A start-up wants a robot that washes ground-mounted solar panels: a driven ground vehicle that carries a robot arm with a water jet. Its first units go straight to pilot customers, who will run them without us on site. It expects to take 10 a year.

**Where it works**
- It drives along the rows on grass, gravel and soft soil, on slopes of up to 15° in any direction. It must drive at 0.8 m/s on the level and pass over a 40 mm stone.
- The vehicle may be 650 mm wide and 800 mm long, not counting the arm and its tool. With water on board it may weigh 120 kg, the limit of the customers' loading ramps.
- Expect 5 to 40 °C, full sun, dust, light rain and its own spray.

**Washing**
- The nozzle must get 0.5 m beyond the vehicle's side, pointing outward, about 1 m above the ground.
- Water reaches the nozzle at 0.9 bar. From 0.3 m away it must wet a band at least 0.4 m wide.
- It must wash for 8 minutes between fills. One person fills it from a can, so the filler may be no higher than 1.05 m.
- It must run for an hour on a charge.

**Arm and sensing**
- The arm carries 1 kg at a tool face to ISO 9409-1-50-4-M6, because the customer will try other tools.
- Their software needs colour and depth pictures of the panel from beside the nozzle, and must see obstacles over the whole half circle ahead.

**Safety and service**
- One emergency stop on the machine and one on the operator's hand control must each stop the vehicle, the arm and the water. The arm must not drop.
- A failed arm joint must be exchanged at the customer's site with hand tools.

We are a small machine-building workshop. We make no moulds for plastic parts at this number, and one fitter builds each robot.

# The design

**What the brief asks of the structure**

I budget 83 kg dry. Adding up the pieces gives about 94 kg, so I size everything for 104 kg with 10 litres of water. Three cases govern:
- Climbing 15°: 104 × 9.81 × sin 15° = 264 N.
- Braking on the same slope with a full tank.
- The arm stretched out level with 1 kg on its flange.

**1. Soft ground: tracks, not wheels**

Two rubber tracks, 100 mm wide and 430 mm between centres, rest on road wheels that span 420 mm. The ground sees about 1,020 N / 0.084 m² = 12 kPa. Four tyres with 100 × 60 mm contact patches would press with 43 kPa and dig in. The price is skid steering, which scuffs the grass.

Each track has a 24 V, 250 W gearmotor rated at 14 N m, with a 32 N m peak.
- The sprocket has 12 teeth at 30 mm pitch, so its pitch radius is 57.3 mm.
- Climbing takes 264 × 0.0573 / 2 = 7.6 N m a side.
- Turning on the spot, with friction of 0.7, takes about 10 N m a side. Doing both at once passes the rating but stays within the peak.
- At 150 rpm the robot runs at 0.36 m × 2.5 = 0.9 m/s.
- The holding brakes give 0.6 × 20 = 12 N m a side.

**2. A hull that stays dry between the tracks**

The hull is 300 mm wide and welded from S235: 5 mm sides, a 3 mm folded belly and a 6 mm rim. A bolted aluminium box would be lighter, but every joint would need a seal close to the mud. Here only the top opens, under a cover on a foam gasket. Two rails on the cover, 230 mm apart, carry everything above.

Each road wheel's axle has a 5 mm steel doubler. The axle lobes are the lowest points between the tracks, at 48 mm; the skid plate is at 75 mm.

**3. Water low, arm high**

The cabinet is a frame of 40 mm aluminium profile with two levels. The arm stands on a deck 799 mm up, which puts its shoulder at 986 mm. The tank stands behind it on a step at 544 mm, so its filler is at 918 mm. On the deck the filler would be at 1,173 mm, too high for the brief.

A trailing supply hose would save the water's weight, but would drag through the rows. The pump sits under the step, behind a splash wall that separates it from the electronics.

**4. An arm that can be repaired in a field**

A bought arm normally goes back to its maker when a joint fails. I build this one from six self-contained modules in two sizes. Each has a frameless motor, strain wave reducer, brake, encoders and drive board. Its M3 screws are reached once the neighbouring cover or link is off; for the base joint, the arm must first come off the deck. The wires' contacts are unclipped from their plugs, so that they slip out of its tube.

The links are 210 and 210 mm, with 159 mm from wrist to flange. The lance and nozzle add 280 mm. At full stretch the nozzle is 859 mm from the base axis, or 0.57 m beyond the guards.

Torques, with link masses still estimated:

| Joint | Needed | Rated |
|---|---|---|
| Shoulder | 9.81 × (5.9 kg × 0.30 m + 1 kg × 0.65 m) = 24 N m | 31 N m |
| Elbow | about 11 N m | 31 N m |
| Forearm roll and wrist bend | 9.81 × (1.4 × 0.10 + 1 × 0.23) = 3.6 N m | 5.4 N m |
| Tool roll | 1 kg at 0.1 m = 1 N m | 5.4 N m |

The base turns about a vertical axis. On a 15° slope it needs a quarter of the shoulder's torque, about 6 N m of its 31. The large motor's 0.5 N m × 101 = 50 N m leaves room for losses in the reducer. Each brake holds 0.5 × 101 = 50 N m, so the arm stays up without power.

An ordinary planetary gearbox has its sun gear at the joint's centre, where the wires should pass. Here up to seven wires, about 4 mm across as a bundle, pass through an 8 mm tube with 5 mm bushes.

The foot's four M6 screws lie 78 mm apart in each direction. The 24 N m pulls on a pair with 308 N.

The tool flange's body is 77 mm across, to cover the last joint. Its last 5 mm are turned down to the standard's 63 mm: a 70 mm face would keep out a tool that centres on the rim.

**5. Hollow links in small numbers**

The links are sand-cast A356 with 3.6 mm walls, milled only at their seats. Milling these curved, hollow shapes from solid would need two halves and a joint. The links cross over between the hinges, so the forearm's axis returns to within 6 mm of the base's. Their covers are printed PA12 on foam tape.

**6. Water at 0.9 bar**

The pump bypasses at 1.2 bar. The valve takes (0.066 / 0.15)² = 0.19 bar, the 0.6 m lift 0.06 and the hose about 0.03. That leaves 0.92 bar. An 80° nozzle then passes 1.1 l/min and at its full angle wets 2 × 0.3 × tan 40° = 0.50 m. At so low a pressure the fan opens less.

The 8 mm hose can't pass the 7 mm bore of the joints' tubes, so it runs outside, beside the camera's cable, with two ties that aren't in the model yet. Software keeps the arm within the field that the hose allows.

**7. Seeing ahead, and stopping**

The laser scanner hangs under the cabinet's nose and scans at 326 mm, above the guards. The first things in its way are the cabinet's front feet, about 108° to each side. The depth camera sits beside the lance on a printed bracket.

Both stop buttons act on one safety relay. It cuts the drive contactor, the arm, the pump and the valve. It also cuts the separate supply of the arm's brakes, so they close.

**8. Two batteries**

The tracks have 24 V, 30 Ah: 720 Wh against 500 W at full rating. The cabinet has 240 Wh. Its computers, scanner, pump and small units take about 100 W, which leaves 140 W for the arm over an hour.

**Making**
- Hull, guards and plates: laser-cut, folded where needed; the hull is welded and coated.
- Wheels, axles, hubs and motor housings: turned. The wheels are hard-anodised.
- Frame: sawn profile with tapped ends and slot nuts, so no welding jig.
- Covers, trims and tool bracket: printed PA12. The guards' long red edges are bedded in 0.8 mm of elastic adhesive, because 183 mm of nylon grows 0.8 mm more than aluminium over 50 °C.
- Panels: laser-cut acrylic, but aluminium where the stop button sits.
- Bought: tracks, gearmotors, reducers, joint motors, brakes, bearings, batteries, controllers, sensors, pump, valve, nozzle and tank.

**Assembly and service**
1. Weld and coat the hull; fit the bumper, lamps and skid plate.
2. Fit the motors and wheels, lay the tracks on with the idlers drawn back, then tension them and fit the guards.
3. Fit the drive electronics and battery; close the cover and screw on the rails.
4. Set the cabinet frame on its feet; fit the floor's units, the splash wall and the step.
5. Fit the deck. Build the arm from the base outward, threading each harness as its link goes on, then bolt it to the deck.
6. Fit the tool, hose and panels, and last the tank, which lifts out for service.

**Check against the brief**

| Target | Verdict |
|---|---|
| 650 × 800 mm | Met: about 580 × 700 mm, loose cables included |
| 120 kg with water | Met by calculation: 104 kg; to be weighed |
| 0.8 m/s; 40 mm stone | Met by calculation: 0.9 m/s; 48 mm clear on firm ground |
| 15° slope | Climbing and holding met by calculation; tipping sideways too: 264 × 0.39 + 24 = 127 N m against 985 × 0.215 = 212 N m; braking to be tested; pulling away uphill needs a torque limit |
| Nozzle 0.5 m out | Met: 0.57 m |
| 1 kg; ISO flange | 1 kg met on estimated link masses. Flange met: screw circle, pilot bore and 63 mm face |
| 0.9 bar; 0.4 m band | Pressure to be tested: by calculation 0.92 bar with the nozzle 1 m up, but under 0.9 bar above about 1.2 m, where it needs a valve with a higher Kv. Band to be tested: 0.50 m at the nozzle's full 80°, but the fan narrows at low pressure; under 67.4° it needs a wider nozzle |
| 8 min; filler at 1.05 m | Met: 9 min; 918 mm |
| One hour | To be tested; depends on the arm's average power: over 140 W, the cabinet needs a larger battery |
| Pictures; half circle ahead | Pictures to be tested: the camera is beside the lance, but 0.24 m behind the nozzle's tip, and must move if lance or spray hides the panel. Half circle missed: obstacles are seen over 100° to each side, but not if they lie wholly below or above the scanner's plane at 326 mm |
| Two emergency stops | Met in the circuit; to be tested |
| Joint exchange on site | To be tested: each joint is a separate module, but its wires must be unclipped first |
| Weather and temperature | To be tested. The heat has to be worked out first: 100 W warm the cabinet fan's full 28 m³/h by 11 K, without sun or filter |

Weak spots:
- **Braking downhill.** Braking at the motors' full rating would give 2 × 14 / 0.0573 = 489 N. With the centre of mass an estimated 0.39 m up and midway along the wheels, that tips with 191 N m against 207. An arm stretched forward takes up to 24 N m off that, and the robot would tip. So the driver's brake limit is set to 12 N m a side, as much as the holding brakes give. That is 24 / 0.0573 = 419 N, which tips with 163 N m against 207. The robot also drives only with the arm folded: the chassis controller keeps the track brakes closed unless the arm controller reports the arm folded, and a missing report counts as out. The arm unfolds only when those brakes are closed. The driver cuts the motors' current before it closes them, as both braking together could tip the robot. The limit has yet to be tried on a real slope, and may only go down from there. Gear losses and track drag brake too: with them, the total must be shown to stay under 207 / 0.39 = 531 N, or the holding brakes must be weaker.
- **Pulling away uphill.** At their peak the motors push with 2 × 32 / 0.0573 = 1,117 N, and anything over 531 N tips the robot backward. The driver needs a limit for both sides together, which isn't set yet.
- **Reach downward.** With the lance pointing straight down, the nozzle gets only 0.21 m beyond the side.
- **Sealing.** The cabinet's filtered air leaves through its gaps, and the arm relies on foam tape. Neither may be hosed down. Seams that let in rain or spray when tested need firmer gaskets.
- **Outside hose.** It narrows the arm's field and can snag, so guides for its free lengths must be worked out before release.
- **Low and overhanging obstacles.** The scanner sees one level plane, so the view of the whole half circle is missed, and the operator must watch for anything below that plane, and for panel edges above it. Before release, depth cameras must cover the half circle from 40 mm above the ground to the top of the folded arm, and be tested in grass and full sun; they take power from the arm's 140 W. How many it takes, where they sit clear of the arm and the spray, and how much power they leave the arm has to be worked out. The model doesn't have them yet.

design.py (build123d, millimetres) builds the pieces and their assembly, and ends with product, the parts list, where each made piece names the folder of its shop programs. Its other words: bodies: what moves as one, the first standing still; joins: how the copies of a body hold; joints: a tree, each at 0 in the pose drawn; couples: gears, screws, belts and cables; rolls: how it runs on the floor; cables: drawn only; order: each copy with the way it comes from, and how far; show: about six seconds of the product at work; along: threaded on before the wire is fixed; yearly: how many are made in a year; spec: the ratings, loads, sizes and flows of such a product; drives: what moves each axis; tools: tool points with their payload. Part 1 of 5:

FILE: design.py
"""Solar panel cleaning robot: a six-axis arm with camera and lance, on a cabinet, on a rubber-track chassis."""

import math
from bisect import bisect
from collections import defaultdict
from functools import cache
from itertools import accumulate
from types import SimpleNamespace as Sizes

from build123d import *


UP = (Align.CENTER, Align.CENTER, Align.MIN)
DOWN = (Align.CENTER, Align.CENTER, Align.MAX)
CLEAR = {2.5: 2.9, 3: 3.4, 4: 4.5, 5: 5.5, 6: 6.6, 8: 9, 12: 13}  # clearance holes
PITCH = {2.5: 0.45, 3: 0.5, 4: 0.7, 5: 0.8, 6: 1, 8: 1.25, 12: 1.75}  # coarse threads
BLIND = {2.5: (7, 8.5), 3: (7.5, 9.5), 4: (9, 12), 6: (14, 18)}  # blind threads: tapped and drilled depth
LEAD = 0.4  # lead-in chamfer
PLAY = 0.03  # a pilot is this much under its bore
CLOSE = 0.01  # and this much where it centres a reducer on its rotor; a light press fit is this much over
PRESS = 0.1  # of a thin ring on its seat, and of a plug in its bore


def ring_of(pcd, count, start=0.0):
    return [(pcd / 2 * math.cos(a), pcd / 2 * math.sin(a)) for a in (math.radians(start + 360 * k / count) for k in range(count))]


def mirrored(x, y):
    return [(-x, -y), (x, -y), (x, y), (-x, y)]


# ---------------------------------------------------------------- arm
SHOULDER_H, UPPER_ARM, FOREARM, WRIST = 187, 210, 210, 159
ROLL_OFFSET = 6  # of the forearm's axis, along the elbow's
POSE = (-9, 58, -4, 13, 72, -16)  # J1 to J6 from the upright arm
LIMITS = (360, 125, 130, 360, 120, 360)  # the arm's own; the narrower field in which it washes stands with the hose

# Joint module: z = 0 is its seat in the link
LARGE = Sizes(name="Large", size=17, od=80, pcd=74, holes=12, plate=64, body=66, teeth=43.2, out_d=60, out_pcd=54, out_z=29, pilot=47, wave_t=8,
              stator=60, stack=10, coil=4.5, gap_d=43, air=0.6, rotor=33, rim=1.8, slots=18, poles=20, cover_r=38.5, rated=31, peak=45)
SMALL = Sizes(name="Small", size=14, od=70, pcd=64, holes=8, plate=54, body=56, teeth=35.6, out_d=50, out_pcd=44, out_z=21.5, pilot=38, wave_t=6.5,
              stator=40, stack=8, coil=3.6, gap_d=25.5, air=0.4, rotor=17, rim=1.5, slots=12, poles=14, cover_r=33.5, rated=5.4, peak=18)
RATIO = 101  # flexspline held, circular spline out
FLANGE_T, PLATE_T, BRIM_Z, RING_Z = 4, 2, 6.5, 20  # housing flange, bearing plate, tops of the flexspline's brim and of the outer ring
ROTOR_BEARING = (15, 24, 5)  # 6802-2RZ C3
FRONT_BEARING_Z, FRONT_LIP, REAR_T, REAR_LIP, WAVE_H = 4.8, 0.9, 6, 1, 1.2
SNAP_RING = (21.3, 24.8, 1.2)  # SB 24: bore, groove, thickness; it locks the front bearing against the wave generator's thrust
SHAFT_BORE, SHAFT_SHOULDER, DRIVE_D, DRIVE_FLATS, DISC_SEAT = 10, 17, 15, 14, 14
FLAT_PLAY = 0.1  # the shaft's flats are this much under those of the wave generator and the brake disc; its round centres them
TUBE_D, TUBE_WALL, TUBE_IN = 8, 0.5, 6
TUBE_BEARING, TUBE_SEAL_T = (TUBE_D, 12, 3.5), 3  # MR128 under the encoder discs; lip seal 8 x 12 x 3 at the reducer's end
BUSH_BORE, BUSH_FLANGE, BUSH_IN = 5, 11, 4  # guards the harness at both ends of the tube
HUB_T, PILOT_H, SPIGOT_D, SPIGOT_H, OUT_SCREWS, DOWEL_D = 3, 3.5, 24, 2.5, 8, 3
COUNTERBORE = 6  # for an M3 head
CORD, GROOVE_W, GROOVE_DEEP = 1, 1.4, 0.8  # the hub's O-ring
BRAKE_D, BRAKE_H, BRAKE_PCD, BRAKE_GRIP, BRAKE_HUB = 43, 11, 37, 8, 8
LINING, BRAKE_AIR = (1.5, 3.5), 0.1  # the brake disc's faces, and the air at each; the disc floats on the shaft's flats
STANDOFF_PCD, STANDOFF_H, BOARD_D, BOARD_HOLE, BOARD_T = 49, 16, 56, 12.5, 1.6
LINK_SOCKETS, TUBE_SOCKETS = [(0, 16.2), (14, 14.2)], [(-17, 0), (-15.4, -13.6)]  # the mouths of the power and the signal socket, for the harness from the link and from the tube
SOCKET_PITCH, WIRE_D = 2, 1.3  # the wires are 0.5 mm2 in ETFE; the three twisted signal cores are as thick as one
GRIP_W, GRIP_H, GRIP_FOOT, GRIP_ROOM, GRIP_PAD_T = 4, 6, (5.8, 4), 2.5, 2  # the harness clamp: wide, high, its feet, the room under it, and its pad as cut
DISC_Z, DISC_WEB, DISC_GAP = 14.6, 12, 0.6  # behind the housing: the encoder discs' faces, and the motor disc's web; between that and the output disc
NONIUS_BORE, NONIUS_D = 21, 34  # the motor disc's face, with its two tracks on circles of 23.4 and 30.6
HEADS = {"Encoder read head": ((-13.5, 0), (5, 5, 0.9)), "Output read head": ((7, 7), (3, 3, 0.9))}  # under the board, each over its own disc: place and size
LEAD_SLOT = (17.5, 23.5, 4)  # for the motor's leads: from and to which radius, how wide
HOOP_T, HOOP_H = 1.2, 6
ROLL_HUB_D, ROLL_HUB_T, ROLL_SCREW_Z, ROLL_SCREW_R = 56, 11, 6.5, 31.5
for m in (LARGE, SMALL):
    m.stack_z = 1 - m.coil - m.stack  # the stator's shoulder
    m.floor = m.stack_z - m.coil - 1
    m.rear = m.floor - REAR_T
    m.rear_bearing = m.rear + REAR_LIP + WAVE_H
    m.wave_z = m.out_z - PILOT_H - 0.5 - m.wave_t
    m.shaft_end = m.rear - BRAKE_H - 0.5
    m.hub_z = m.out_z + HUB_T
    m.board_z = m.rear - STANDOFF_H
    m.tube_from, m.tube_to = m.board_z, m.out_z - PILOT_H + TUBE_IN

# Links: x along the link, y along its hinge, parted at z = 0.
# Rows: x, y0, y1, y of the widest line, half height, fullness toward y0 and toward y1
COLUMN_ROWS = [(27, -49, 49, 0, 49, 2, 2), (58, -49, 49, 0, 49, 2, 2), (86, -49, 48, -1, 48, 2, 2), (102, -50, 42, -9, 47, 2.1, 1.9), (116, -52, 24, -17, 46, 2.2, 1.9),
               (132, -54, 6, -19, 45, 2.4, 2.6), (146, -55, 5, -17, 46, 2.5, 4.5), (166, -57, 5, -15, 48, 2.6, 6), (SHOULDER_H, -57, 5, -15, 49, 2.6, 6)]
UPPER_ARM_ROWS = [(0, 6.5, 57, 22, 48, 6, 2.6), (20, 6.5, 58, 24, 47, 6, 2.6), (44, 6.5, 61, 30, 45, 3.5, 2.7), (66, 6, 64, 35, 45, 2.2, 2.8), (88, -6, 65, 36, 46, 2, 2.8),
                  (102, -24, 53, 20, 44, 2, 2.4), (116, -48, 32, -8, 41, 2.1, 2), (130, -62, 15, -30, 40, 2.6, 1.8), (144, -65, 5, -36, 41, 2.8, 1.8),
                  (164, -62, 5, -29, 42, 2.8, 2.8), (188, -58, 5, -17, 45, 2.6, 6), (UPPER_ARM, -57, 5, -15, 46, 2.6, 6)]
ELBOW_ROWS = [(0, 6.5, 56, 22, 46, 6, 2.5), (20, 6.5, 56, 23, 45, 6, 2.5), (42, 6.5, 55, 26, 41, 3.5, 2.4), (54, 3, 53, 26, 40, 2.3, 2.4), (65, -14, 51, 20, 39, 1.8, 2.2),
              (75, -28, 48, 12, 39, 1.9, 2), (85, -34, 46, 6, 40, 2, 2), (96, -34, 46, 6, 40, 2, 2)]
FOREARM_ROWS = [(97.5, -40, 40, 0, 40, 2, 2), (116, -40, 40, 0, 40, 2, 2), (134, -41, 39, -1, 38, 2, 2), (147, -43, 35, -4, 36, 2.1, 2), (157, -46, 25, -10, 34, 2.2, 2),
                (167, -49, 8, -14, 35, 2.4, 2.8), (176, -50, 7, -13, 37, 2.5, 4.5), (192, -51, 7, -10, 40, 2.6, 6), (FOREARM, -51, 7, -10, 41, 2.6, 6)]
WRIST_ROWS = [(0, 8.5, 54, 24, 41, 6, 2.6), (16, 8.5, 54, 25, 40, 6, 2.6), (34, 8.5, 52, 27, 37, 3.5, 2.4), (45, 7, 49, 27, 35, 2.2, 2.3), (56, -12, 46, 18, 34, 2, 2.2),
              (66, -30, 43, 8, 35, 2, 2), (80, -38, 40, 1, 38, 2, 2), (100, -39, 39, 0, 39, 2, 2), (130, -39, 39, 0, 39, 2, 2)]
WALL, DRAFT, ROW_STEP = 3.6, 0.02, 7
SEAT_T, WEB_T, CORE_STOCK = 11, 5, 2  # the ring that carries a module; the web that its output bolts to; left in cored bores
LIP_CHAMFER = (6.5, 3.5)  # from which height and how deep: it takes the feather edge off the elbow's recess, where that breaks out of the skin
COVER_ANGLES, COVER_BOSS, COVER_GRIP, COVER_SEAM, SEAM_TAPE = (-90, 0, 90), 8, 3.5, 0.7, 1  # the tape round a cover's edge is drawn as sold
TAIL_SPOTS = [(-62, side * 35) for side in (-1, 1)]  # two more screws, at the end of the upper arm's cover
SOCKET_POCKET = (-1, 8.5, 8, 24.7, 0, 6.2)  # in a cover, over the board's link socket: from and to in x, y and z
COVER_COLLAR = 5.6  # round each screw: it stops on the link when the tape is squeezed by 30 %
FOOT_D, FOOT_H, FOOT_PCD, FOOT_GRIP, BASE_H, BASE_TOP, BASE_RING_H = 124, 5, 110, 6, 22, 90, 4.5
FOOT_DOWELS, FOOT_DOWEL, FOOT_DOWEL_DEEP = ring_of(88, 2), 4, 8
TOOL_D, TOOL_FACE_D, TOOL_T, TOOL_SKIRT = 77, 63, 18, 10
TOOL_PCD, TOOL_RECESS, TOOL_RECESS_H, TOOL_DOWEL = 50, 31.5, 5, 6  # ISO 9409-1-50-4-M6
TOOL_THREAD, TOOL_DOWEL_DEEP, HUB_DOWEL_DEEP = (8.5, 11.5), 7, 4.5
TOOL_SOCKET_Z, TOOL_SOCKET_R, TOOL_SOCKET_THREAD, TOOL_FLAT_Z, TOOL_GRIP, TOOL_ROOM = 7, 37, 7, 0.5, 5, 11
J1_SEAT, J4_SEAT, J6_SEAT = 49, 108, WRIST - TOOL_T - SMALL.hub_z
DRAIN_D, DRAIN_X = 3, J1_SEAT + SEAT_T + 2  # in the column's back, over the first module's seat

# Tool: z = 0 is the flange's face, +x runs up the bracket
BRACKET_D, BRACKET_T, STEM_W, CRADLE_W = 68, 8, 28, 64
LANCE_X, LANCE_D, LANCE_BORE, LANCE_BACK, LANCE_FRONT, LANCE_GRIP, LANCE_THREAD = 75, 12, 8, 132, 264, 26, 14
CLAMP_D, CLAMP_L, CLAMP_W, CLAMP_EAR, SLIT = 19, 14, 13, 12, 2  # the slit collar that holds the lance
CAMERA_X, CAMERA, CAMERA_SCREWS = 158, (36, 172, 32), 45  # its middle; high, long, deep; between its two M4
G18, G18_PITCH, G18_DRILL, NOZZLE_THREAD = 9.73, 0.907, 8.8, (9, 12)  # G1/8, in the lance's tip: tapped and drilled depth
NOZZLE_L, NOZZLE_STUD, NOZZLE_FLATS, NOZZLE_ROOM, ORIFICE, FAN_VEE = 16, 7, 12, 5, 1.5, (1.6, 2.6)  # the vee that spreads the fan: wide, deep

# ---------------------------------------------------------------- chassis
HULL_X, SIDE_T, BELLY_T, COVER_T, RIM_T = 150, 5, 3, 3, 6
NOSE_Y, NOSE_Z, BROW_Y, HULL_TOP, TAIL_Y, FLOOR_Z = -281, 226, -218, 250, 312, 78
HATCH_X, HATCH_FROM, HATCH_TO = 100, -202, 296
FOAM_T, FOAM_GAP, STOP_WASHER = 3, 2, 22  # the foam is drawn as cut, and is squeezed by a third
CHIN, KNEE, HEEL, RUMP = (NOSE_Y, 143), (-244, FLOOR_Z), (TAIL_Y - 22, FLOOR_Z), (TAIL_Y, FLOOR_Z + 24)
BELLY = [(HATCH_FROM, HULL_TOP - RIM_T), (BROW_Y - 4, HULL_TOP - RIM_T), (NOSE_Y, NOSE_Z + 2), CHIN, KNEE, HEEL, RUMP, (TAIL_Y, HULL_TOP)]  # its outer face
LIP_Y, LIP_Z, LIP_X = NOSE_Y - 6, 203, 112
LAMPS, LAMP_Z, BAR, BAR_Z, BAR_SCREWS = (-92, 92), 213, (216, 26, 20), 188, (-80, 80)
SKID_TOP, SKID_NOTCH, SKID_SCREWS, SKID_SCREW_Y = 154, (78, 55, 14), (-60, 0, 60), -222
SKID_FLANGE = 78  # from the middle: it leaves room for a socket on the front axles' nuts
VENT_Y = -190
COMMAND_AT, STOP_LINK_AT, PLUG_L = (-25, 150), (-60, 150), 44  # the cover's sockets for the cabinet's two cables
HULL_SWITCH, HULL_SOCKET = (0, 195), (55, 212)  # on the tail
TRACK_X, TRACK_W, BELT_T, TREAD_H, TREAD_PITCH, TREAD_W, TREAD_SWEEP = 215, 100, 10, 7, 21, 9, 30
LUGS, LUG_PITCH, CORD_DEEP, LUG_W, LUG_H, LUG_ROOT, LUG_TIP = 51, 30, 4, 20, 12, 15, 5  # the pitch holds at the cords, which lie so deep under the inner face
WHEEL_R, WHEEL_W, WHEEL_GROOVE, WHEEL_CORE, WHEEL_DISH, WHEEL_BEARING = 48, 70, 24, 44, 16, (15, 32, 9)  # 6002-2RS C3
WHEEL_RIM_BORE, WHEEL_PRESS = 86, 0.02  # the hub cap's seat; the bearings' seats are N7, and stay tight to 70 C
ROAD_Z = WHEEL_R + BELT_T + TREAD_H
ROAD_WHEELS, IDLER = [(-225 + 140 * k, ROAD_Z) for k in range(4)], (-252, 202)
IDLER_TRAVEL = (-14, 24)  # takes up 17 mm of track, and gives 26 mm of slack to lay it on
SPROCKET, SPROCKET_TEETH, SPROCKET_T, SPROCKET_PCD, SPROCKET_PILOT = (264, 156), 12, 12, 62, 40
SPROCKET_R = round(SPROCKET_TEETH * LUG_PITCH / math.tau - CORD_DEEP, 1)  # the cords run on the pitch circle
PAD_T, PAD_W, PAD_H = 5, 50, 60  # the doubler under each axle's collar: thick, wide, high above the axle
AXLE_COLLAR, AXLE_COLLAR_L, AXLE_FLATS, AXLE_FLATS_L, AXLE_STUD = 26, 24, 22, 8, 28
AXLE_SPACER = (12.2, 18, 5)  # sets an axle's nut clear of the hull's weld
MOTOR_SHAFT, MOTOR_SHAFT_L, MOTOR_PILOT, MOTOR_SCREWS, KEY = 20, 58, 50, mirrored(27, 27), (6, 28)
TENSION_BOLT, LUG_Y, LUG = 110, IDLER[0] + 90, (21, 12, 28)  # its length; its lug: out from the hull, thick, high
IDLER_PLATE, IDLER_PLATE_T, IDLER_PIN = (11, 30, 28), 12, 18  # ahead of the axle, behind it, high; its pin, behind the axle
SLOT_COVER = (22, 64, 28)  # ahead of the axle, behind it, high
GUARD_X, GUARD_T, GUARD_SHELF, GUARD_BEVEL, GUARD_AT, GUARD_TILT = 283, 3, 88, 17, (-222, 308), -5
GUARD_EDGE = [(0, 0), (0, -42), (88, -214), (416, -166), (452, -82), (426, -28), (426, 0)]  # along its top from the front, and down from it
GUARD_VENTS, GUARD_VENT, GUARD_VENT_ANGLE = [(172 - 37 * k, -134 - 9 * k) for k in range(3)], (28, 7), -62
GUARD_POSTS, POST_D = [(-135, 168), (-25, 168), (165, 150)], 16
RAIL_X, RAIL_W, RAIL_H, RAIL_FROM, RAIL_TO, RAIL_SCREWS, RAIL_CAP = 115, 44, 26, -216, 236, (-190, 10, 210), 8
RAIL_Z, TAIL_SCREW_Y = HULL_TOP + FOAM_GAP + COVER_T, 284
PACK, PACK_Y, STRAP_W, STRAP_T = (136, 250, 158), -75, 60, 2
PACK_STOP = (100, 35)  # at each end of the battery: wide, high
CONTACTOR, CONTACTOR_AT = (40, 50), (-94, -2)  # across, high
FUSE_BOX, FUSE_WAYS, HULL_FUSES_AT = (36, 28, 36), (-8, 8), (94, -2)  # one beside each battery; its two circuits, from its middle
DRIVER, DRIVER_Y, CHASSIS_BOX, CHASSIS_BOX_Y = (100, 120, 45), 135, (90, 40, 28), 255

# ---------------------------------------------------------------- cabinet
PROFILE, SLOT, SLOT_LIP, CORE, CORNER_VOID = 40, 8.2, 4.5, 6.8, (13.6, 18.3)  # slot 8 profile
FRAME_X, FRONT_Y, BAY, FRAME_Z, DECK_Z, DECK_T, PANEL_T, STEP_T, FLOOR_T = 220, -269, 200, 341, 799, 6, 3, 3, 2
MID_Y = FRONT_Y + BAY + PROFILE
REAR_Y = MID_Y + BAY + PROFILE
CROSS = 2 * FRAME_X - PROFILE
STEP_Z, MID_TOP = FRAME_Z + BAY + STEP_T, 828
LOW_Z, STEP_BAR_Z, DECK_BAR_Z, MID_BAR_Z = FRAME_Z + PROFILE / 2, STEP_Z - STEP_T - PROFILE / 2, DECK_Z - DECK_T - PROFILE / 2, MID_TOP - PROFILE / 2
BEARER = 89  # from the front end of a side bar to the bar that crosses there
BEARER_Y, REAR_BEARER_Y = FRONT_Y + PROFILE / 2 + BEARER, MID_Y + PROFILE / 2 + BEARER
ARM_AT = (0, BEARER_Y - FOOT_PCD / 2 * math.sqrt(0.5))
RISER_D, RISER_H = 36, FRAME_Z - RAIL_Z - RAIL_H
CLAMP_PLATE = (30, 36, 6)  # spreads a riser's screw over its bar's slot, onto the corners
PANEL_WASHER, SEAL_W = (5.3, 15, 1.2), 6  # nylon, under the screws of the acrylic panels; the foam strips' width
SEAL_LIP, SEAL_SQUEEZE, DRIP = 1.5, 0.5, 6  # the roof's rubber angles: the lip over a panel's top edge as fitted, how much thicker it is sold, and how far a lap hangs down
POST_CAP_T, POST_SEAL_L, RIDGE_LAP = 2, MID_TOP - DECK_Z + DECK_T, 8  # the middle posts' caps, the seal in their front slots, and the ridge seal's hold on the top bar
SCANNER_Y, SCANNER_Z, SCANNER_W, SCANNER_SCREWS = -216, 371, 56, mirrored(20, 20)  # it hangs head down under the cabinet's nose, and looks out between that and the guards
SCANNER_BRACKET_W, SCANNER_BRACKET_T, SCANNER_BRACKET_SCREWS = 92, 2, [(side * 37, LOW_Z) for side in (-1, 1)]
PANEL_X, PANEL_SCREW_X, PANEL_SCREW_Z = FRAME_X + PROFILE / 2, 176, 66  # from the middle; from a corner's bar
CAGE, CAGE_X, CAGE_Y, CAGE_H = 20, (-48, 186), (8, 178), 348
CAGE_RAILS = [(52, 30), (278, 256)]  # the rails' heights: at the sides, at front and back
TANK_H, TANK_CAP, TANK_CAP_AT, TANK_OUTLET, OUTLET_D = 354, (62, 26), (28, 108), (115, 52), 52
ANTENNAS, CONTROL_AT, CONTROL_TURN = [(-190, -130), (-30, -68)], (135, -143), -42
DECK_GLANDS, FLOOR_GLANDS, GLAND_H, STEP_PORT, PORT_D = [(60, -75), (-150, -75)], [(-84, -35), (-54, -35), (-144, -26)], 22, (-110, 40), 25
FLOOR_TOP, WATER_Y = FRAME_Z + PROFILE + FLOOR_T, 151
# On the cabinet's floor: middle, size, and the way that its two lugs point
UNITS = {"Arm controller": ((0, -222), (180, 128, 47), "x"), "Lithium battery": ((-110, -88), (170, 80, 100), "y"), "Host computer": ((38, -80), (117, 112, 54), "y"),
         "Motion controller": ((-148, -228), (90, 80, 32), "y"), "Wireless module": ((148, -222), (90, 62, 24), "y"), "Water pump": ((70, WATER_Y), (130, 62, 60), "y"),
         "Water valve": ((-40, WATER_Y), (40, 36, 62), "x"), "Cabinet fuse box": ((-166, -155), FUSE_BOX, "x")}
EAR, EAR_W, EAR_T = 6, 20, 3  # a lug's hole is this far from its case
POWER_BOARD, POWER_BOARD_AT, POWER_HOLES, POWER_STANDOFF = (90, 130), (148, -76), mirrored(40, 60), 10
SWITCH_AT, SOCKET_AT, RESET_AT, STOP_AT = ((-172, z) for z in (590, 640, 690, 745))  # on the back panel
FAN_AT, RELAY_AT, RELAY = (-100, 720), (70, 660), (99, 114, 23)  # inside the back panel
SWITCH_D, SWITCH_L, SOCKET_D, SOCKET_L = 19, 37, 16, 19  # threads, and lengths behind the panel's face
FAN, FAN_T, FAN_BORE, FAN_HUB, FAN_SCREWS = 60, 15, 57, 29, mirrored(25, 25)
INLETS = [(FAN_AT[0] + x, FAN_AT[1], 2 * math.sqrt((FAN_BORE / 2) ** 2 - x**2), 6) for x in range(-20, 21, 10)]  # slots: x, y, long, wide
FILTER = (68, 68, 10)  # the fan draws through it and blows in, so that air leaves by every gap
HOOD_DEEP, HOOD_WALL, HOOD_EARS = 36, 2, [(0, side * (FILTER[1] / 2 + 9)) for side in (-1, 1)]  # the filter's rain hood
OUTLET_AT = (130, -80)  # in the floor, over the hull
OUTLETS = [(OUTLET_AT[0] + x, OUTLET_AT[1] + y, 28, 5) for x in (-15, -5, 5, 15) for y in (-35, 0, 35)]
DRAINS, FLOOR_DRAIN_D = [(x, y) for x in (-160, 160) for y in (10, 210)], 10  # in the floor of the pump's bay


# ================================================================ shared features
def half_section(*corners):
    """Half of a turned piece in the XZ plane, from corners (diameter, z), or (diameter, z, chamfer)."""
    spots, points = [Vector(c[0] / 2, 0, c[1]) for c in corners], []
    for k, (corner, spot) in enumerate(zip(corners, spots)):
        if len(corner) > 2:
            points += [spot + (other - spot).normalized() * corner[2] for other in (spots[k - 1], spots[(k + 1) % len(spots)])]
        else:
            points.append(spot)
    return Face(Wire.make_polygon(points))


def rod(d, z0, z1, at=(0, 0)):
    return Solid.make_cylinder(d / 2, abs(z1 - z0), Plane((*at, min(z0, z1))))


def block(x0, x1, y0, y1, z0, z1):
    return Solid.make_box(abs(x1 - x0), abs(y1 - y0), abs(z1 - z0), Plane((min(x0, x1), min(y0, y1), min(z0, z1))))


def holes(spots, d, z0, z1):
    return [rod(d, z0, z1, spot) for spot in spots]


def tapped(spots, d, z, way, depths=None):
    """Blind tapped holes from the face z, along way (1 or -1), with the tap drill's rest and point."""
    core, (deep, drilled) = round((d - PITCH[d]) * 20) / 20, depths or BLIND[d]
    hole = Solid.revolve(half_section((0, z), (d, z), (d, z + way * deep), (core, z + way * deep), (core, z + way * drilled), (0, z + way * (drilled + 0.18 * core))), 360, Axis.Z)
    return [Pos(*spot) * hole for spot in spots]


def placed(place, shapes):
    return [place * shape for shape in shapes]


def frame(origin, z, x=None):
    return Location(Plane(origin, x_dir=x, z_dir=z))


# ================================================================ standard parts
SCREW_HEADS = {"ISO4762": {2.5: (4.5, 2.5, 2), 3: (5.5, 3, 2.5), 4: (7, 4, 3), 5: (8.5, 5, 4), 6: (10, 6, 5), 8: (13, 8, 6)},
               "ISO7380": {2.5: (4.7, 1.4, 1.5), 3: (5.7, 1.65, 2), 4: (7.6, 2.2, 2.5), 5: (9.5, 2.75, 3), 6: (10.5, 3.3, 4), 8: (14, 4.4, 5)}}  # across, high, key


def make_screw(standard, d, length):
    across, high, key = SCREW_HEADS[standard][d]
    head = {"ISO4762": [(d, 0), (across, 0), (across, high, 0.1 * d), (0, high)],
            "ISO7380": [(d, 0), (across, 0), (across, 0.15 * high), (0.88 * across, 0.45 * high), (0.68 * across, 0.78 * high), (0.42 * across, high), (0, high)]}[standard]
    with BuildPart() as screw:
        revolve(half_section((0, -length), (d, -length, 0.1 * d), *head), Axis.Z)
        with BuildSketch(Plane.XY.offset(high)):
            RegularPolygon(key / 2, 6, major_radius=False)
        extrude(amount=-0.55 * high, mode=Mode.SUBTRACT)
    return screw.part


def make_hexagon_bolt(d, length, flats, high):
    with BuildPart() as bolt:
        with BuildSketch():
            RegularPolygon(flats / 2, 6, major_radius=False)
        extrude(amount=high)
        revolve(half_section((0, -length), (d, -length, 0.6), (d, 0), (0, 0)), Axis.Z)
    return bolt.part


def make_nut(d, flats, high, insert=0):
    """Insert: the height of a lock nut's collar."""
    with BuildPart() as nut:
        with BuildSketch():
            RegularPolygon(flats / 2, 6, major_radius=False)
            Circle(d / 2, mode=Mode.SUBTRACT)
        extrude(amount=high)
        if insert:
            revolve(half_section((d, high), (0.94 * flats, high), (0.94 * flats, high + insert, 0.07 * flats), (d, high + insert)), Axis.Z)
    return nut.part


def make_ring(bore, outside, high):
    with BuildPart() as ring:
        Cylinder(outside / 2, high, align=UP)
        Cylinder(bore / 2, high, align=UP, mode=Mode.SUBTRACT)
    return ring.part


def race(d, wide):
    return [(d, 0.3 * wide), (d - (1.2 if d > 12 else 0.5), 0.5 * wide), (d, 0.7 * wide)]


def make_inner_ring(bore, outside, wide):
    land = bore + 0.32 * (outside - bore)
    with BuildPart() as ring:
        revolve(half_section((bore, 0, 0.3), (land, 0), *race(land, wide), (land, wide), (bore, wide, 0.3)), Axis.Z)
    return ring.part


def make_outer_ring(bore, outside, wide):
    """With its balls and seals."""
    seal, rim = bore + 0.32 * (outside - bore) + 0.06, outside - 0.3 * (outside - bore)
    with BuildPart() as ring:
        revolve(half_section((seal, 0.3), (rim, 0.3), (rim, 0), (outside, 0, 0.3), (outside, wide, 0.3), (rim, wide), (rim, wide - 0.3), (seal, wide - 0.3), *race(seal, wide)[::-1]), Axis.Z)
    return ring.part


def make_o_ring(bore):
    with BuildPart() as ring:
        Torus((bore + CORD) / 2, CORD / 2)
    return ring.part


def make_dowel(d, length):
    with BuildPart() as pin:
        revolve(half_section((0, 0), (d, 0, 0.3), (d, length, 0.3), (0, length)), Axis.Z)
    return pin.part


def make_standoff(d, flats, high, stud):
    with BuildPart() as standoff:
        with BuildSketch():
            RegularPolygon(flats / 2, 6, major_radius=False, rotation=30)
        extrude(amount=high)
        Cylinder(d / 2, stud, align=DOWN)
        add(rod(d, high - 6, high), mode=Mode.SUBTRACT)
    return standoff.part


# ================================================================ joint modules
def ring_holes(m):
    return ring_of(m.pcd, m.holes, 180 / m.holes)


def short_holes(m):
    """Two of the ring's screws hold the reducer on the motor housing, before the module is in its link."""
    return ring_holes(m)[:: m.holes // 2]


def long_holes(m):
    return [spot for spot in ring_holes(m) if spot not in short_holes(m)]


def out_holes(m):
    return ring_of(m.out_pcd, OUT_SCREWS, 180 / OUT_SCREWS)


def dowel_spot(m):
    return ring_of(m.out_pcd, 1, 135)


BRAKE_HOLES, STANDOFF_HOLES = ring_of(BRAKE_PCD, 3, 60), ring_of(STANDOFF_PCD, 3)
DOWEL_FIT, DOWEL_SEAT, DOWEL_PROUD = DOWEL_D + 0.05, DOWEL_D - CLOSE, 3.5  # the dowel is pressed into the hub, stands out on both sides, and slips into the reducer and the link
LEAD_ANGLE = 90  # where the motor's leads leave


def opens_inside(m, spots):
    return math.hypot(*spots[0]) + 2 < m.stator / 2 - m.rim


def motor_housing(m):
    bearing, coils = ROTOR_BEARING[1], m.stator - 2 * m.rim + 1.2
    with BuildPart() as housing:
        revolve(half_section((bearing - 3, m.rear), (m.body, m.rear, LEAD), (m.body, 0), (m.od - PLAY, 0, LEAD), (m.od - PLAY, FLANGE_T), (m.plate, FLANGE_T, 0.3),
                             (m.plate, FLANGE_T - PLATE_T), (m.stator + 0.05, FLANGE_T - PLATE_T, LEAD), (m.stator + 0.05, m.stack_z), (coils, m.stack_z), (coils, m.floor),
                             (bearing, m.floor, LEAD), (bearing, m.rear + REAR_LIP), (bearing - 3, m.rear + REAR_LIP)), Axis.Z)
        add(holes(long_holes(m), CLEAR[3], 0, FLANGE_T) + holes(short_holes(m), 3, 0, FLANGE_T), mode=Mode.SUBTRACT)
        for spots in (BRAKE_HOLES, STANDOFF_HOLES):
            add(holes(spots, 2.5, m.rear, m.floor) if opens_inside(m, spots) else tapped(spots, 2.5, m.rear, 1), mode=Mode.SUBTRACT)
        with BuildSketch(Plane.XY.offset(m.rear)):
            with PolarLocations((LEAD_SLOT[0] + LEAD_SLOT[1]) / 2, 1, LEAD_ANGLE):
                SlotCenterToCenter(LEAD_SLOT[1] - LEAD_SLOT[0], LEAD_SLOT[2])
        extrude(amount=REAR_T + 1, mode=Mode.SUBTRACT)
    return housing.part


def make_large_motor_housing():
    return motor_housing(LARGE)


def make_small_motor_housing():
    return motor_housing(SMALL)


def bearing_plate(m):
    """Closes the motor, centres the reducer, and holds the front bearing between a lip and a snap ring, inside the flexspline."""
    (_, bearing, wide), (_, groove, ring) = ROTOR_BEARING, SNAP_RING
    foot, seat, groove_z = FLANGE_T - PLATE_T, FRONT_BEARING_Z + wide, FRONT_BEARING_Z - ring - 0.05
    rim, spigot = m.plate + CLOSE, m.plate - 5 - CLOSE
    with BuildPart() as plate:
        revolve(half_section((bearing, foot, LEAD), (rim, foot, 0.3), (rim, FLANGE_T), (spigot, FLANGE_T), (spigot, FLANGE_T + 1, 0.3),
                             (bearing + 6, FLANGE_T + 1), (bearing + 6, seat + FRONT_LIP, LEAD), (bearing - 3, seat + FRONT_LIP), (bearing - 3, seat), (bearing, seat),
                             (bearing, FRONT_BEARING_Z), (groove, FRONT_BEARING_Z), (groove, groove_z), (bearing, groove_z)), Axis.Z)
    return plate.part


def make_large_bearing_plate():
    return bearing_plate(LARGE)


def make_small_bearing_plate():
    return bearing_plate(SMALL)


def make_snap_ring():
    bore, outside, thick = SNAP_RING
    with BuildPart() as ring:
        with BuildSketch():
            Circle(outside / 2)
            Circle(bore / 2, mode=Mode.SUBTRACT)
            Rectangle(outside, 5, align=(Align.MIN, Align.CENTER), mode=Mode.SUBTRACT)
        extrude(amount=-thick)
    return ring.part


def shaft_flats(m):
    """From and to which z the shaft has two flats: for the brake's hub, and for the wave generator."""
    return [(m.shaft_end, m.rear - 1), (m.wave_z, m.wave_z + m.wave_t)]


def rotor_shaft(m):
    journal, wide = ROTOR_BEARING[0] + 0.01, ROTOR_BEARING[2]  # m5
    brake_from, ((_, brake_to), (wave_from, wave_to)) = m.rear - BRAKE_HUB, shaft_flats(m)
    end, ring_from, ring_to, drive = m.shaft_end, m.stack_z - 2, m.stack_z + m.stack + 2, DRIVE_D - 2 * CLOSE
    room, deep = TUBE_BEARING[1] - CLOSE, TUBE_BEARING[2]
    seat = [(m.rotor - PLAY, m.rear_bearing + wide, 0.2)]
    if m.rotor > SHAFT_SHOULDER:
        seat = [(SHAFT_SHOULDER, m.rear_bearing + wide), (SHAFT_SHOULDER, ring_from), (m.rotor - PLAY, ring_from, LEAD)]
    with BuildPart() as shaft:
        revolve(half_section((SHAFT_BORE, end + deep), (room, end + deep), (room, end, 0.3), (DISC_SEAT - PLAY, end, 0.3), (DISC_SEAT - PLAY, brake_from), (drive, brake_from, 0.3),
                             (drive, brake_to), (journal, brake_to + 0.5), (journal, m.rear_bearing + wide), *seat, (m.rotor - PLAY, ring_to), (m.rotor + 2.5, ring_to),
                             (m.rotor + 2.5, ring_to + 1.5), (SHAFT_SHOULDER, ring_to + 1.5), (SHAFT_SHOULDER, FRONT_BEARING_Z), (journal, FRONT_BEARING_Z), (journal, wave_from - 0.5),
                             (drive, wave_from), (drive, wave_to, 0.3), (room, wave_to, 0.3), (room, wave_to - TUBE_SEAL_T), (SHAFT_BORE, wave_to - TUBE_SEAL_T)), Axis.Z)
        add([block(-DRIVE_D, DRIVE_D, side * (DRIVE_FLATS - FLAT_PLAY) / 2, side * DRIVE_D, *span) for span in shaft_flats(m) for side in (-1, 1)], mode=Mode.SUBTRACT)
    return shaft.part


def make_large_rotor_shaft():
    return rotor_shaft(LARGE)


def make_small_rotor_shaft():
    return rotor_shaft(SMALL)


def hub_pilot(m):
    """The corners of a hub's inner side: the seat of the cable tube, and the pilot with its O-ring groove. z = 0 is the reducer's output face."""
    pilot, groove, low = m.pilot - PLAY, m.pilot - 2 * GROOVE_DEEP, -(PILOT_H + GROOVE_W) / 2
    return [(TUBE_D - 2 * TUBE_WALL, TUBE_IN - PILOT_H), (TUBE_D + PLAY, TUBE_IN - PILOT_H), (TUBE_D + PLAY, -PILOT_H, LEAD), (pilot, -PILOT_H, 0.3),
            (pilot, low), (groove, low), (groove, low + GROOVE_W), (pilot, low + GROOVE_W), (pilot, 0)]


def output_hub(m):
    with BuildPart() as hub:
        revolve(half_section(*hub_pilot(m), (m.out_d, 0), (m.out_d, HUB_T, 0.3), (SPIGOT_D - PLAY, HUB_T), (SPIGOT_D - PLAY, HUB_T + SPIGOT_H, LEAD),
                             (TUBE_D - 2 * TUBE_WALL, HUB_T + SPIGOT_H, LEAD)), Axis.Z)
        add(holes(out_holes(m), CLEAR[3], 0, HUB_T) + holes(dowel_spot(m), DOWEL_SEAT, 0, HUB_T), mode=Mode.SUBTRACT)
    return hub.part


def make_large_output_hub():
    return output_hub(LARGE)


def make_small_output_hub():
    return output_hub(SMALL)


ROLL_SCREWS = [Rot(0, 0, angle) * frame((0, 0, ROLL_SCREW_Z), (1, 0, 0), (0, 0, 1)) for angle in (0, 90, 180, 270)]  # z points out of the hub's rim
ROLL_GRIP = 7


def make_roll_hub():
    """The forearm's output: the elbow link slides over it and is held by four radial screws."""
    with BuildPart() as hub:
        revolve(half_section(*hub_pilot(SMALL), (ROLL_HUB_D - PLAY, 0), (ROLL_HUB_D - PLAY, ROLL_HUB_T, LEAD), (SPIGOT_D, ROLL_HUB_T, LEAD), (SPIGOT_D, HUB_T + SPIGOT_H),
                             (TUBE_D - 2 * TUBE_WALL, HUB_T + SPIGOT_H, LEAD)), Axis.Z)
        add(holes(out_holes(SMALL), CLEAR[3], 0, ROLL_HUB_T) + holes(out_holes(SMALL), COUNTERBORE, ROLL_GRIP, ROLL_HUB_T), mode=Mode.SUBTRACT)
        add([place * tapped([(0, 0)], 3, ROLL_HUB_D / 2, -1)[0] for place in ROLL_SCREWS], mode=Mode.SUBTRACT)
    return hub.part


def cable_tube(m):
    """Guards the harness from the rotor, and brings the output's angle back to the board."""
    with BuildPart() as tube:
        Cylinder(TUBE_D / 2, m.tube_to - m.tube_from, align=UP)
        Cylinder(TUBE_D / 2 - TUBE_WALL, m.tube_to - m.tube_from, align=UP, mode=Mode.SUBTRACT)
    return tube.part


def make_large_cable_tube():
    return cable_tube(LARGE)


def make_small_cable_tube():
    return cable_tube(SMALL)


def make_tube_seal():
    """Its lip faces the grease, at z = 0, and is drawn as moulded."""
    outside, back = TUBE_BEARING[1], -TUBE_SEAL_T
    with BuildPart() as seal:
        revolve(half_section((TUBE_D + 0.6, back), (outside, back, 0.3), (outside, 0), (outside - 1.4, 0), (outside - 1.4, back + 1), (TUBE_D + 1.6, back + 1), (TUBE_D + 1, -0.3), (TUBE_D - 0.2, -0.7)), Axis.Z)
    return seal.part


def make_cable_bush():
    outside = TUBE_D - 2 * TUBE_WALL
    with BuildPart() as bush:
        revolve(half_section((BUSH_BORE, -BUSH_IN), (outside, -BUSH_IN, 0.5), (outside, 0), (BUSH_FLANGE, 0), (BUSH_FLANGE, 1), (BUSH_BORE, 1, 0.3)), Axis.Z)
    return bush.part


def seal_hoop(m):
    bore = m.od - 0.02 - PRESS
    with BuildPart() as hoop:
        revolve(half_section((bore, 0, 0.3), (m.od + 2 * HOOP_T, 0), (m.od + 2 * HOOP_T, HOOP_H, 0.3), (bore, HOOP_H)), Axis.Z)
    return hoop.part


def make_large_seal_hoop():
    return seal_hoop(LARGE)


def make_small_seal_hoop():
    return seal_hoop(SMALL)


def make_drive_board():
    with BuildPart() as board:
        with BuildSketch():
            Circle(BOARD_D / 2)
            Circle(BOARD_HOLE / 2, mode=Mode.SUBTRACT)
            with Locations(STANDOFF_HOLES):
                Circle(2.7 / 2, mode=Mode.SUBTRACT)
            with PolarLocations(BOARD_D / 2, 1, -LEAD_ANGLE):
                Circle(5.5, mode=Mode.SUBTRACT)  # the motor's leads come up here
        extrude(amount=BOARD_T)
    return board.part


GRIP_X, GRIP_Y = STANDOFF_HOLES[1]
GRIP_SPAN = 2 * GRIP_Y - GRIP_FOOT[0]


def make_harness_clamp():
    """A bridge between two of the board's screws. Its pad presses both harnesses onto the board ahead of their plugs."""
    across, high = GRIP_FOOT
    with BuildPart() as clamp:
        with BuildSketch(Plane.YZ):
            half = [(GRIP_Y, GRIP_ROOM), (GRIP_Y, high), (GRIP_SPAN / 2 + 0.3, high), (GRIP_SPAN / 2 - 1, GRIP_H)]
            Polygon(*half, *[(-y, z) for y, z in half[::-1]], align=None)
        extrude(amount=GRIP_W / 2, both=True)
        with Locations((0, -GRIP_Y), (0, GRIP_Y)):
            Cylinder(across / 2, high, align=UP)
            Cylinder(CLEAR[2.5] / 2, high, align=UP, mode=Mode.SUBTRACT)
    return clamp.part


def make_clamp_pad():
    return plate(mirrored(GRIP_W / 2, int(GRIP_SPAN) / 2), GRIP_PAD_T)


def make_stator_stack(m):
    with BuildPart() as stack:
        with BuildSketch():
            Circle(m.stator / 2)
            Circle(m.gap_d / 2, mode=Mode.SUBTRACT)
            with PolarLocations(m.gap_d / 2, m.slots):
                Rectangle(2.4, 1.2, mode=Mode.SUBTRACT)  # slot mouths between the teeth
        extrude(amount=m.stack)
    return stack.part


def make_stator_windings(m):
    outer, inner = m.stator - 2 * m.rim, m.gap_d + 2.6
    with BuildPart() as windings:
        for z, way in ((0, -1), (m.stack, 1)):
            revolve(half_section((inner, z), (outer, z), (outer, z + way * m.coil, 1.1), (inner, z + way * m.coil, 1.1)), Axis.Z)
        with Locations((0, 0, -m.coil), (0, 0, m.stack + m.coil)):
            with PolarLocations((outer + inner) / 4, m.slots):
                Box((outer - inner) / 2 + 2, 0.8, 1.5 * m.coil, mode=Mode.SUBTRACT)  # between the coils
    return windings.part


def make_magnet_ring(m):
    outer = m.gap_d / 2 - m.air
    with BuildPart() as rotor:
        with BuildSketch(Plane.XY.offset(-2)):
            Circle(outer)
            Circle(m.rotor / 2, mode=Mode.SUBTRACT)
            with PolarLocations(outer, m.poles):
                Rectangle((outer - m.rotor / 2) * 1.1, 0.5, mode=Mode.SUBTRACT)  # between the magnets
        extrude(amount=m.stack + 4)
    return rotor.part


def make_flexspline(m):
    """A thin tube with a flat brim; its teeth aren't drawn."""
    top, rim = m.wave_z + m.wave_t, m.plate - 5
    with BuildPart() as flexspline:
        revolve(half_section((rim, FLANGE_T), (m.od - PLAY, FLANGE_T), (m.od - PLAY, BRIM_Z), (rim, BRIM_Z), (rim, BRIM_Z - 0.3), (m.teeth + 0.4, BRIM_Z - 0.3), (m.teeth + 0.4, top),
                             (m.teeth - 0.6, top), (m.teeth - 0.6, BRIM_Z - 0.9), (rim, BRIM_Z - 0.9)), Axis.Z)
        add(holes(ring_holes(m), 3.5, FLANGE_T, BRIM_Z), mode=Mode.SUBTRACT)
    return flexspline.part


RACE_Z, RACE_DEEP = 12, 2.2  # the crossed rollers' vee


def make_main_bearing_ring(m):
    """The crossed roller bearing's outer ring, with its rollers and lip seal."""
    bore = m.out_d + 0.1
    with BuildPart() as ring:
        revolve(half_section((bore, BRIM_Z), (m.od - PLAY, BRIM_Z), (m.od - PLAY, RING_Z, 0.3), (bore + 4, RING_Z), (bore + 4, RING_Z - 0.5), (bore, RING_Z - 0.5),
                             (bore, RACE_Z + RACE_DEEP), (bore - 2 * RACE_DEEP, RACE_Z), (bore, RACE_Z - RACE_DEEP)), Axis.Z)
        add(holes(ring_holes(m), 3.5, BRIM_Z, RING_Z), mode=Mode.SUBTRACT)
    return ring.part


def make_circular_spline(m):
    """In one piece with the crossed roller bearing's inner ring."""
    with BuildPart() as spline:
        revolve(half_section((m.teeth + 4, BRIM_Z + 0.5), (m.out_d, BRIM_Z + 0.5), (m.out_d, RACE_Z - RACE_DEEP), (m.out_d - 2 * RACE_DEEP, RACE_Z), (m.out_d, RACE_Z + RACE_DEEP),
                             (m.out_d, m.out_z, 0.3), (m.pilot, m.out_z, 0.3), (m.pilot, m.out_z - PILOT_H - 0.5), (m.teeth + 0.6, m.out_z - PILOT_H - 0.5), (m.teeth + 0.6, m.wave_z),
                             (m.teeth + 4, m.wave_z)), Axis.Z)
        add(holes(out_holes(m), 3, m.out_z - 7, m.out_z) + holes(dowel_spot(m), DOWEL_FIT, m.out_z - DOWEL_PROUD - 1, m.out_z), mode=Mode.SUBTRACT)
    return spline.part


def flatted_bore(z0, z1):
    return rod(DRIVE_D, z0, z1) & block(-DRIVE_D, DRIVE_D, -DRIVE_FLATS / 2, DRIVE_FLATS / 2, z0, z1)


def make_wave_generator(m):
    """The cam with its flexible ball bearing, drawn round."""
    top, rim = m.wave_z + m.wave_t, m.teeth - 0.7
    with BuildPart() as cam:
        revolve(half_section((0, m.wave_z), (rim, m.wave_z, 0.3), (rim, top, 0.3), (rim - 2, top), (rim - 2, top - 1), (rim - 8, top - 1), (rim - 8, top), (0, top)), Axis.Z)
        add(flatted_bore(m.wave_z, top), mode=Mode.SUBTRACT)
    return cam.part


def make_wave_spring():
    """Drawn 0.3 higher than it sits."""
    waves = lambda d: Edge.make_spline([(x, y, WAVE_H / 2 * (1 + math.cos(3 * math.atan2(y, x)))) for x, y in ring_of(d, 24)], periodic=True)
    with BuildPart() as spring:
        extrude(Face.make_surface_from_curves(waves(ROTOR_BEARING[1] - 3.6), waves(ROTOR_BEARING[1] - 0.4)), amount=0.3, dir=(0, 0, 1))
    return spring.part


def make_brake_body():
    """Friction plate, armature, springs and coil; z = 0 is its mounting face."""
    plate, armature = LINING[0] - BRAKE_AIR, LINING[1] + BRAKE_AIR
    with BuildPart() as body:
        revolve(half_section((20.4, 0), (BRAKE_D, 0), (BRAKE_D, plate), (BRAKE_D - 1.5, plate), (BRAKE_D - 1.5, armature), (BRAKE_D, armature), (BRAKE_D, BRAKE_H, 0.5), (20.4, BRAKE_H),
                             (20.4, armature), (32.6, armature), (32.6, plate), (20.4, plate)), Axis.Z)
        spots = [(x, -y) for x, y in BRAKE_HOLES]
        add(holes(spots, CLEAR[2.5], 0, BRAKE_H) + holes(spots, 5, BRAKE_GRIP, BRAKE_H), mode=Mode.SUBTRACT)
    return body.part


def make_brake_disc():
    with BuildPart() as disc:
        revolve(half_section((0, LINING[0]), (32, LINING[0]), (32, LINING[1]), (19, LINING[1]), (19, BRAKE_HUB - 0.5), (0, BRAKE_HUB - 0.5)), Axis.Z)
        add(flatted_bore(0, BRAKE_H), mode=Mode.SUBTRACT)
    return disc.part

def make_motor_encoder_disc():
    with BuildPart() as disc:
        revolve(half_section((DISC_SEAT, BRAKE_HUB), (19, BRAKE_HUB), (19, BRAKE_H + 0.3), (NONIUS_D, BRAKE_H + 0.3), (NONIUS_D, DISC_Z), (NONIUS_BORE, DISC_Z),
                             (NONIUS_BORE, DISC_WEB), (DISC_SEAT, DISC_WEB)), Axis.Z)
    return disc.part


def make_output_encoder_disc():
    bore, back, top = TUBE_D + 0.02, DISC_WEB + DISC_GAP, STANDOFF_H
    with BuildPart() as disc:
        revolve(half_section((bore, back), (20, back), (20, DISC_Z), (BOARD_HOLE - 1.5, DISC_Z), (BOARD_HOLE - 1.5, top), (bore, top)), Axis.Z)
    return disc.part


def make_read_head(name):
    with BuildPart() as head:
        Box(*HEADS[name][1], align=DOWN)
    return head.part


# ================================================================ links
def row_at(rows, x):
    """The row at x, on curves through the given rows that never overshoot them and end level."""
    x = min(max(x, rows[0][0]), rows[-1][0])
    k = min(bisect([r[0] for r in rows], x), len(rows) - 1) - 1
    step, t = rows[k + 1][0] - rows[k][0], (x - rows[k][0]) / (rows[k + 1][0] - rows[k][0])

    def slope(j, i):
        if j in (0, len(rows) - 1):
            return 0
        p, q = ((b[i] - a[i]) / (b[0] - a[0]) for a, b in (rows[j - 1 : j + 1], rows[j : j + 2]))
        return 2 * p * q / (p + q) if p * q > 0 else 0

    return [(1 + 2 * t) * (1 - t) ** 2 * rows[k][i] + t * t * (3 - 2 * t) * rows[k + 1][i] + t * (1 - t) * step * ((1 - t) * slope(k, i) - t * slope(k + 1, i)) for i in range(1, 7)]


def inner_row(rows, x, wall):
    """The row of the room that leaves that wall, also on slopes."""
    near = [(row_at(rows, x + wall * math.sin(a)), wall * math.cos(a)) for a in map(math.radians, range(-80, 81, 10))]
    _, _, widest, _, n0, n1 = row_at(rows, x)
    return [max(r[0] + w for r, w in near), min(r[1] - w for r, w in near), widest, min(r[3] - w for r, w in near), n0, n1]


def half_outline(x, y0, y1, widest, high, n0, n1):
    """A link's outline above the parting; its flatter sides lean in for draft."""
    leans, fine = [DRAFT * min(max(n - 2, 0) * 2, 1) for n in (n1, n0)], []
    for k in range(241):
        c, s = math.cos(k * math.pi / 240), math.sin(k * math.pi / 240)
        n, wide, lean = (n1, y1 - widest, leans[0]) if c > 0 else (n0, widest - y0, leans[1])
        reach = (abs(c) ** n + abs(s) ** n) ** (-1 / n)
        fine.append(Vector(x, widest + (wide - lean * high * s * reach) * c * reach, high * s * reach * (k < 240)))
    run = [0, *accumulate((b - a).length for a, b in zip(fine, fine[1:]))]
    spots = [(bisect(run, s := run[-1] * k / 18) - 1, s) for k in range(1, 18)]
    points = [fine[0], *(fine[i] + (fine[i + 1] - fine[i]) * ((s - run[i]) / (run[i + 1] - run[i])) for i, s in spots), fine[-1]]
    ways = [Vector(0, -leans[0], 1).normalized() * (run[-1] / 18), Vector(0, -leans[1], -1).normalized() * (run[-1] / 18)]
    return Edge.make_spline(points, ways, parameters=list(range(19)), scale=False)


@cache
def body(link, wall=0):
    """A link's skin, or with wall its room: a loft, closed at each hinge by half a turn of its outline."""
    link = LINKS[link]
    rows, hinges = link.rows, [k.x for k in link.knuckles]
    x0, x1 = (x if x in hinges else x + way * wall for x, way in ((rows[0][0], -1), (rows[-1][0], 1)))
    count = round((x1 - x0) / ROW_STEP)
    stations = [x0 + (x1 - x0) * k / count for k in range(count + 1)]
    tops = [half_outline(x, *(inner_row(rows, x, wall) if wall else row_at(rows, x))) for x in stations]
    wires = [Wire([top, top.mirror(Plane.XY)]) for top in tops]
    faces = list(Shell.make_loft(wires).faces())
    for x, k, way in ((x0, 0, -1), (x1, -1, 1)):
        faces.append(Face.revolve(tops[k], 180, Axis((x, 0, 0), (0, way, 0))) if x in hinges else Face(wires[k]))
    return Solid(Shell(faces))


def knuckle(x, m, holds, cut, reach, tail=()):
    """A hinged end at x that holds the module m, or is driven by it. Its cover lies beyond z = cut of the module, and runs reach along the link."""
    seat = 0 if m is LARGE else 2
    return Sizes(x=x, m=m, holds=holds, cut=cut or m.hub_z + WEB_T, reach=reach, tail=list(tail), place=frame((x, seat, 0), (0, 1, 0), (1 if holds else -1, 0, 0)))


def socket(x, y, m, way, mouth):
    """An open end whose module turns about the link's own axis."""
    return Sizes(m=m, mouth=abs(mouth - x), place=frame((x, y, 0), (way, 0, 0), (0, 0, 1)))


LINKS = {"column": Sizes(rows=COLUMN_ROWS, knuckles=[knuckle(SHOULDER_H, LARGE, True, -34, 72)], socket=socket(J1_SEAT, 0, LARGE, -1, COLUMN_ROWS[0][0])),
         "upper arm": Sizes(rows=UPPER_ARM_ROWS, knuckles=[knuckle(0, LARGE, False, None, 72), knuckle(UPPER_ARM, LARGE, True, -34, 70, TAIL_SPOTS)], socket=None),
         "elbow link": Sizes(rows=ELBOW_ROWS, knuckles=[knuckle(0, LARGE, False, None, 62)], socket=None),
         "forearm": Sizes(rows=FOREARM_ROWS, knuckles=[knuckle(FOREARM, SMALL, True, -29, 56)], socket=socket(J4_SEAT, 0, SMALL, -1, FOREARM_ROWS[0][0])),
         "wrist link": Sizes(rows=WRIST_ROWS, knuckles=[knuckle(0, SMALL, False, None, 60)], socket=socket(J6_SEAT, 0, SMALL, 1, WRIST_ROWS[-1][0]))}
ROLL_SEAT = frame((J4_SEAT, ROLL_OFFSET, 0), (-1, 0, 0), (0, 0, 1))  # the forearm's module, seen from the elbow link
ROLL_MOUTH, ROLL_RECESS_Z, ROLL_SHOULDER = J4_SEAT - ELBOW_ROWS[-1][0], RING_Z + 3.5, 50
FAR = 80


def cover_spots(k):
    return [ring_of(2 * k.m.cover_r, 1, angle)[0] for angle in COVER_ANGLES] + k.tail


def cover_room(k, seam=0.0, lift=0.0):
    """All that lies beyond the cover's seat by lift, and beyond the step at its end by seam."""
    way = -1 if k.holds else 1
    return k.place * block(seam - k.reach, FAR, -FAR, FAR, k.cut + way * lift, way * FAR)


def recess_d(m):
    return m.od + 2 * HOOP_T + 0.6


def seat_bore(m):
    return m.body + 1.5


@cache
def cast_room(name):
    """The room inside a link, less the rings, webs and bosses that stand in it."""
    link, metal = LINKS[name], []
    for k in link.knuckles:
        if k.holds:
            metal += placed(k.place, [rod(k.m.od + 6, -SEAT_T, 12), *holes(cover_spots(k), COVER_BOSS + 1, k.cut - CORE_STOCK, 1 - SEAT_T)])
        else:
            metal.append(k.place * rod(recess_d(k.m) + 2 * WALL + 1, 0, k.cut + CORE_STOCK))
    if link.socket:
        metal.append(link.socket.place * rod(2 * FAR, -SEAT_T, FAR))
    if name == "elbow link":
        metal.append(ROLL_SEAT * rod(2 * FAR, 0, SMALL.out_z + ROLL_HUB_T + 4))
    room = body(name, WALL)
    for solid in metal:
        room -= solid
    return room


def seat_cuts(m, mouth, lead=0.0):
    """The counterbore that centres a module, the bore for its motor, and its bolt circle."""
    top = [(m.od, mouth - lead), (m.od + 2 * lead, mouth), (m.od + 2 * lead, mouth + 1), (0, mouth + 1)] if lead else [(m.od, mouth), (0, mouth)]
    bore = Solid.revolve(half_section((0, -SEAT_T - 1), (seat_bore(m), -SEAT_T - 1), (seat_bore(m), 0, LEAD), (m.od, 0), *top), 360, Axis.Z)
    return [bore, *tapped(ring_holes(m), 3, 0, -1)]


def web_cuts(m, cut):
    """The recess for a module's reducer, and the pilot, bolt circle and dowel hole for its hub."""
    recess = Solid.revolve(half_section((0, 0), (recess_d(m), 0), (recess_d(m), m.hub_z), (SPIGOT_D, m.hub_z, LEAD), (SPIGOT_D, cut + 1), (0, cut + 1)), 360, Axis.Z)
    return [recess, *holes(out_holes(m), CLEAR[3], m.hub_z, cut), *holes(dowel_spot(m), DOWEL_FIT, m.hub_z, cut)]


def lip_chamfer(m):
    z, size = LIP_CHAMFER
    return Solid.revolve(half_section((0, 0), (recess_d(m) + 2 * size, 0), (recess_d(m) + 2 * size, z), (recess_d(m), z + size), (0, z + size)), 360, Axis.Z)


def roll_cuts():
    top = SMALL.out_z + ROLL_HUB_T
    bore = half_section((0, 0), (recess_d(SMALL), 0), (recess_d(SMALL), ROLL_RECESS_Z), (ROLL_HUB_D, ROLL_RECESS_Z, LEAD), (ROLL_HUB_D, top), (ROLL_SHOULDER, top), (ROLL_SHOULDER, top + 5), (0, top + 5))
    hole = rod(CLEAR[3], ROLL_HUB_D / 2 - 1, FAR) + rod(COUNTERBORE, ROLL_SCREW_R, FAR)
    return [Solid.revolve(bore, 360, Axis.Z), *(Pos(0, 0, SMALL.out_z) * place * hole for place in ROLL_SCREWS)]


def link_casting(name):
    link = LINKS[name]
    with BuildPart() as casting:
        add(body(name))
        add(cast_room(name), mode=Mode.SUBTRACT)
        for k in link.knuckles:
            add(cover_room(k), mode=Mode.SUBTRACT)
            if k.holds:
                add(placed(k.place, seat_cuts(k.m, 12) + tapped(cover_spots(k), 3, k.cut, 1)), mode=Mode.SUBTRACT)
            else:
                add(placed(k.place, web_cuts(k.m, k.cut) + holes(cover_spots(k), 3, k.m.hub_z, k.cut)), mode=Mode.SUBTRACT)
        if link.socket:
            add(placed(link.socket.place, seat_cuts(link.socket.m, link.socket.mouth, LEAD)), mode=Mode.SUBTRACT)
        if name == "elbow link":
            add(placed(ROLL_SEAT, roll_cuts()), mode=Mode.SUBTRACT)
            add(link.knuckles[0].place * lip_chamfer(LARGE), mode=Mode.SUBTRACT)
        if name == "column":
            add(frame((DRAIN_X, COLUMN_ROWS[0][2], 0), (0, 1, 0)) * rod(DRAIN_D, -2 * WALL, 1), mode=Mode.SUBTRACT)
    return casting.part


def link_cover(name, number=0):
    k = LINKS[name].knuckles[number]
    way = -1 if k.holds else 1
    with BuildPart() as cover:
        add(body(name))
        add(cover_room(k, COVER_SEAM, COVER_SEAM), mode=Mode.INTERSECT)
        add(body(name, WALL).cut(*placed(k.place, holes(cover_spots(k), COVER_BOSS, k.cut - way, way * FAR))), mode=Mode.SUBTRACT)
        add(placed(k.place, holes(cover_spots(k), COVER_COLLAR, k.cut, k.cut + way * SEAM_TAPE)))
        add(placed(k.place, holes(cover_spots(k), CLEAR[3], k.cut, way * FAR)), mode=Mode.SUBTRACT)
        add(placed(k.place, holes(cover_spots(k), 6.2, k.cut + way * COVER_GRIP, way * FAR)), mode=Mode.SUBTRACT)
        if k.holds and k.m is SMALL:
            add(k.place * Pos(0, 0, k.m.board_z - BOARD_T) * FLIP * block(*SOCKET_POCKET), mode=Mode.SUBTRACT)
    return cover.part
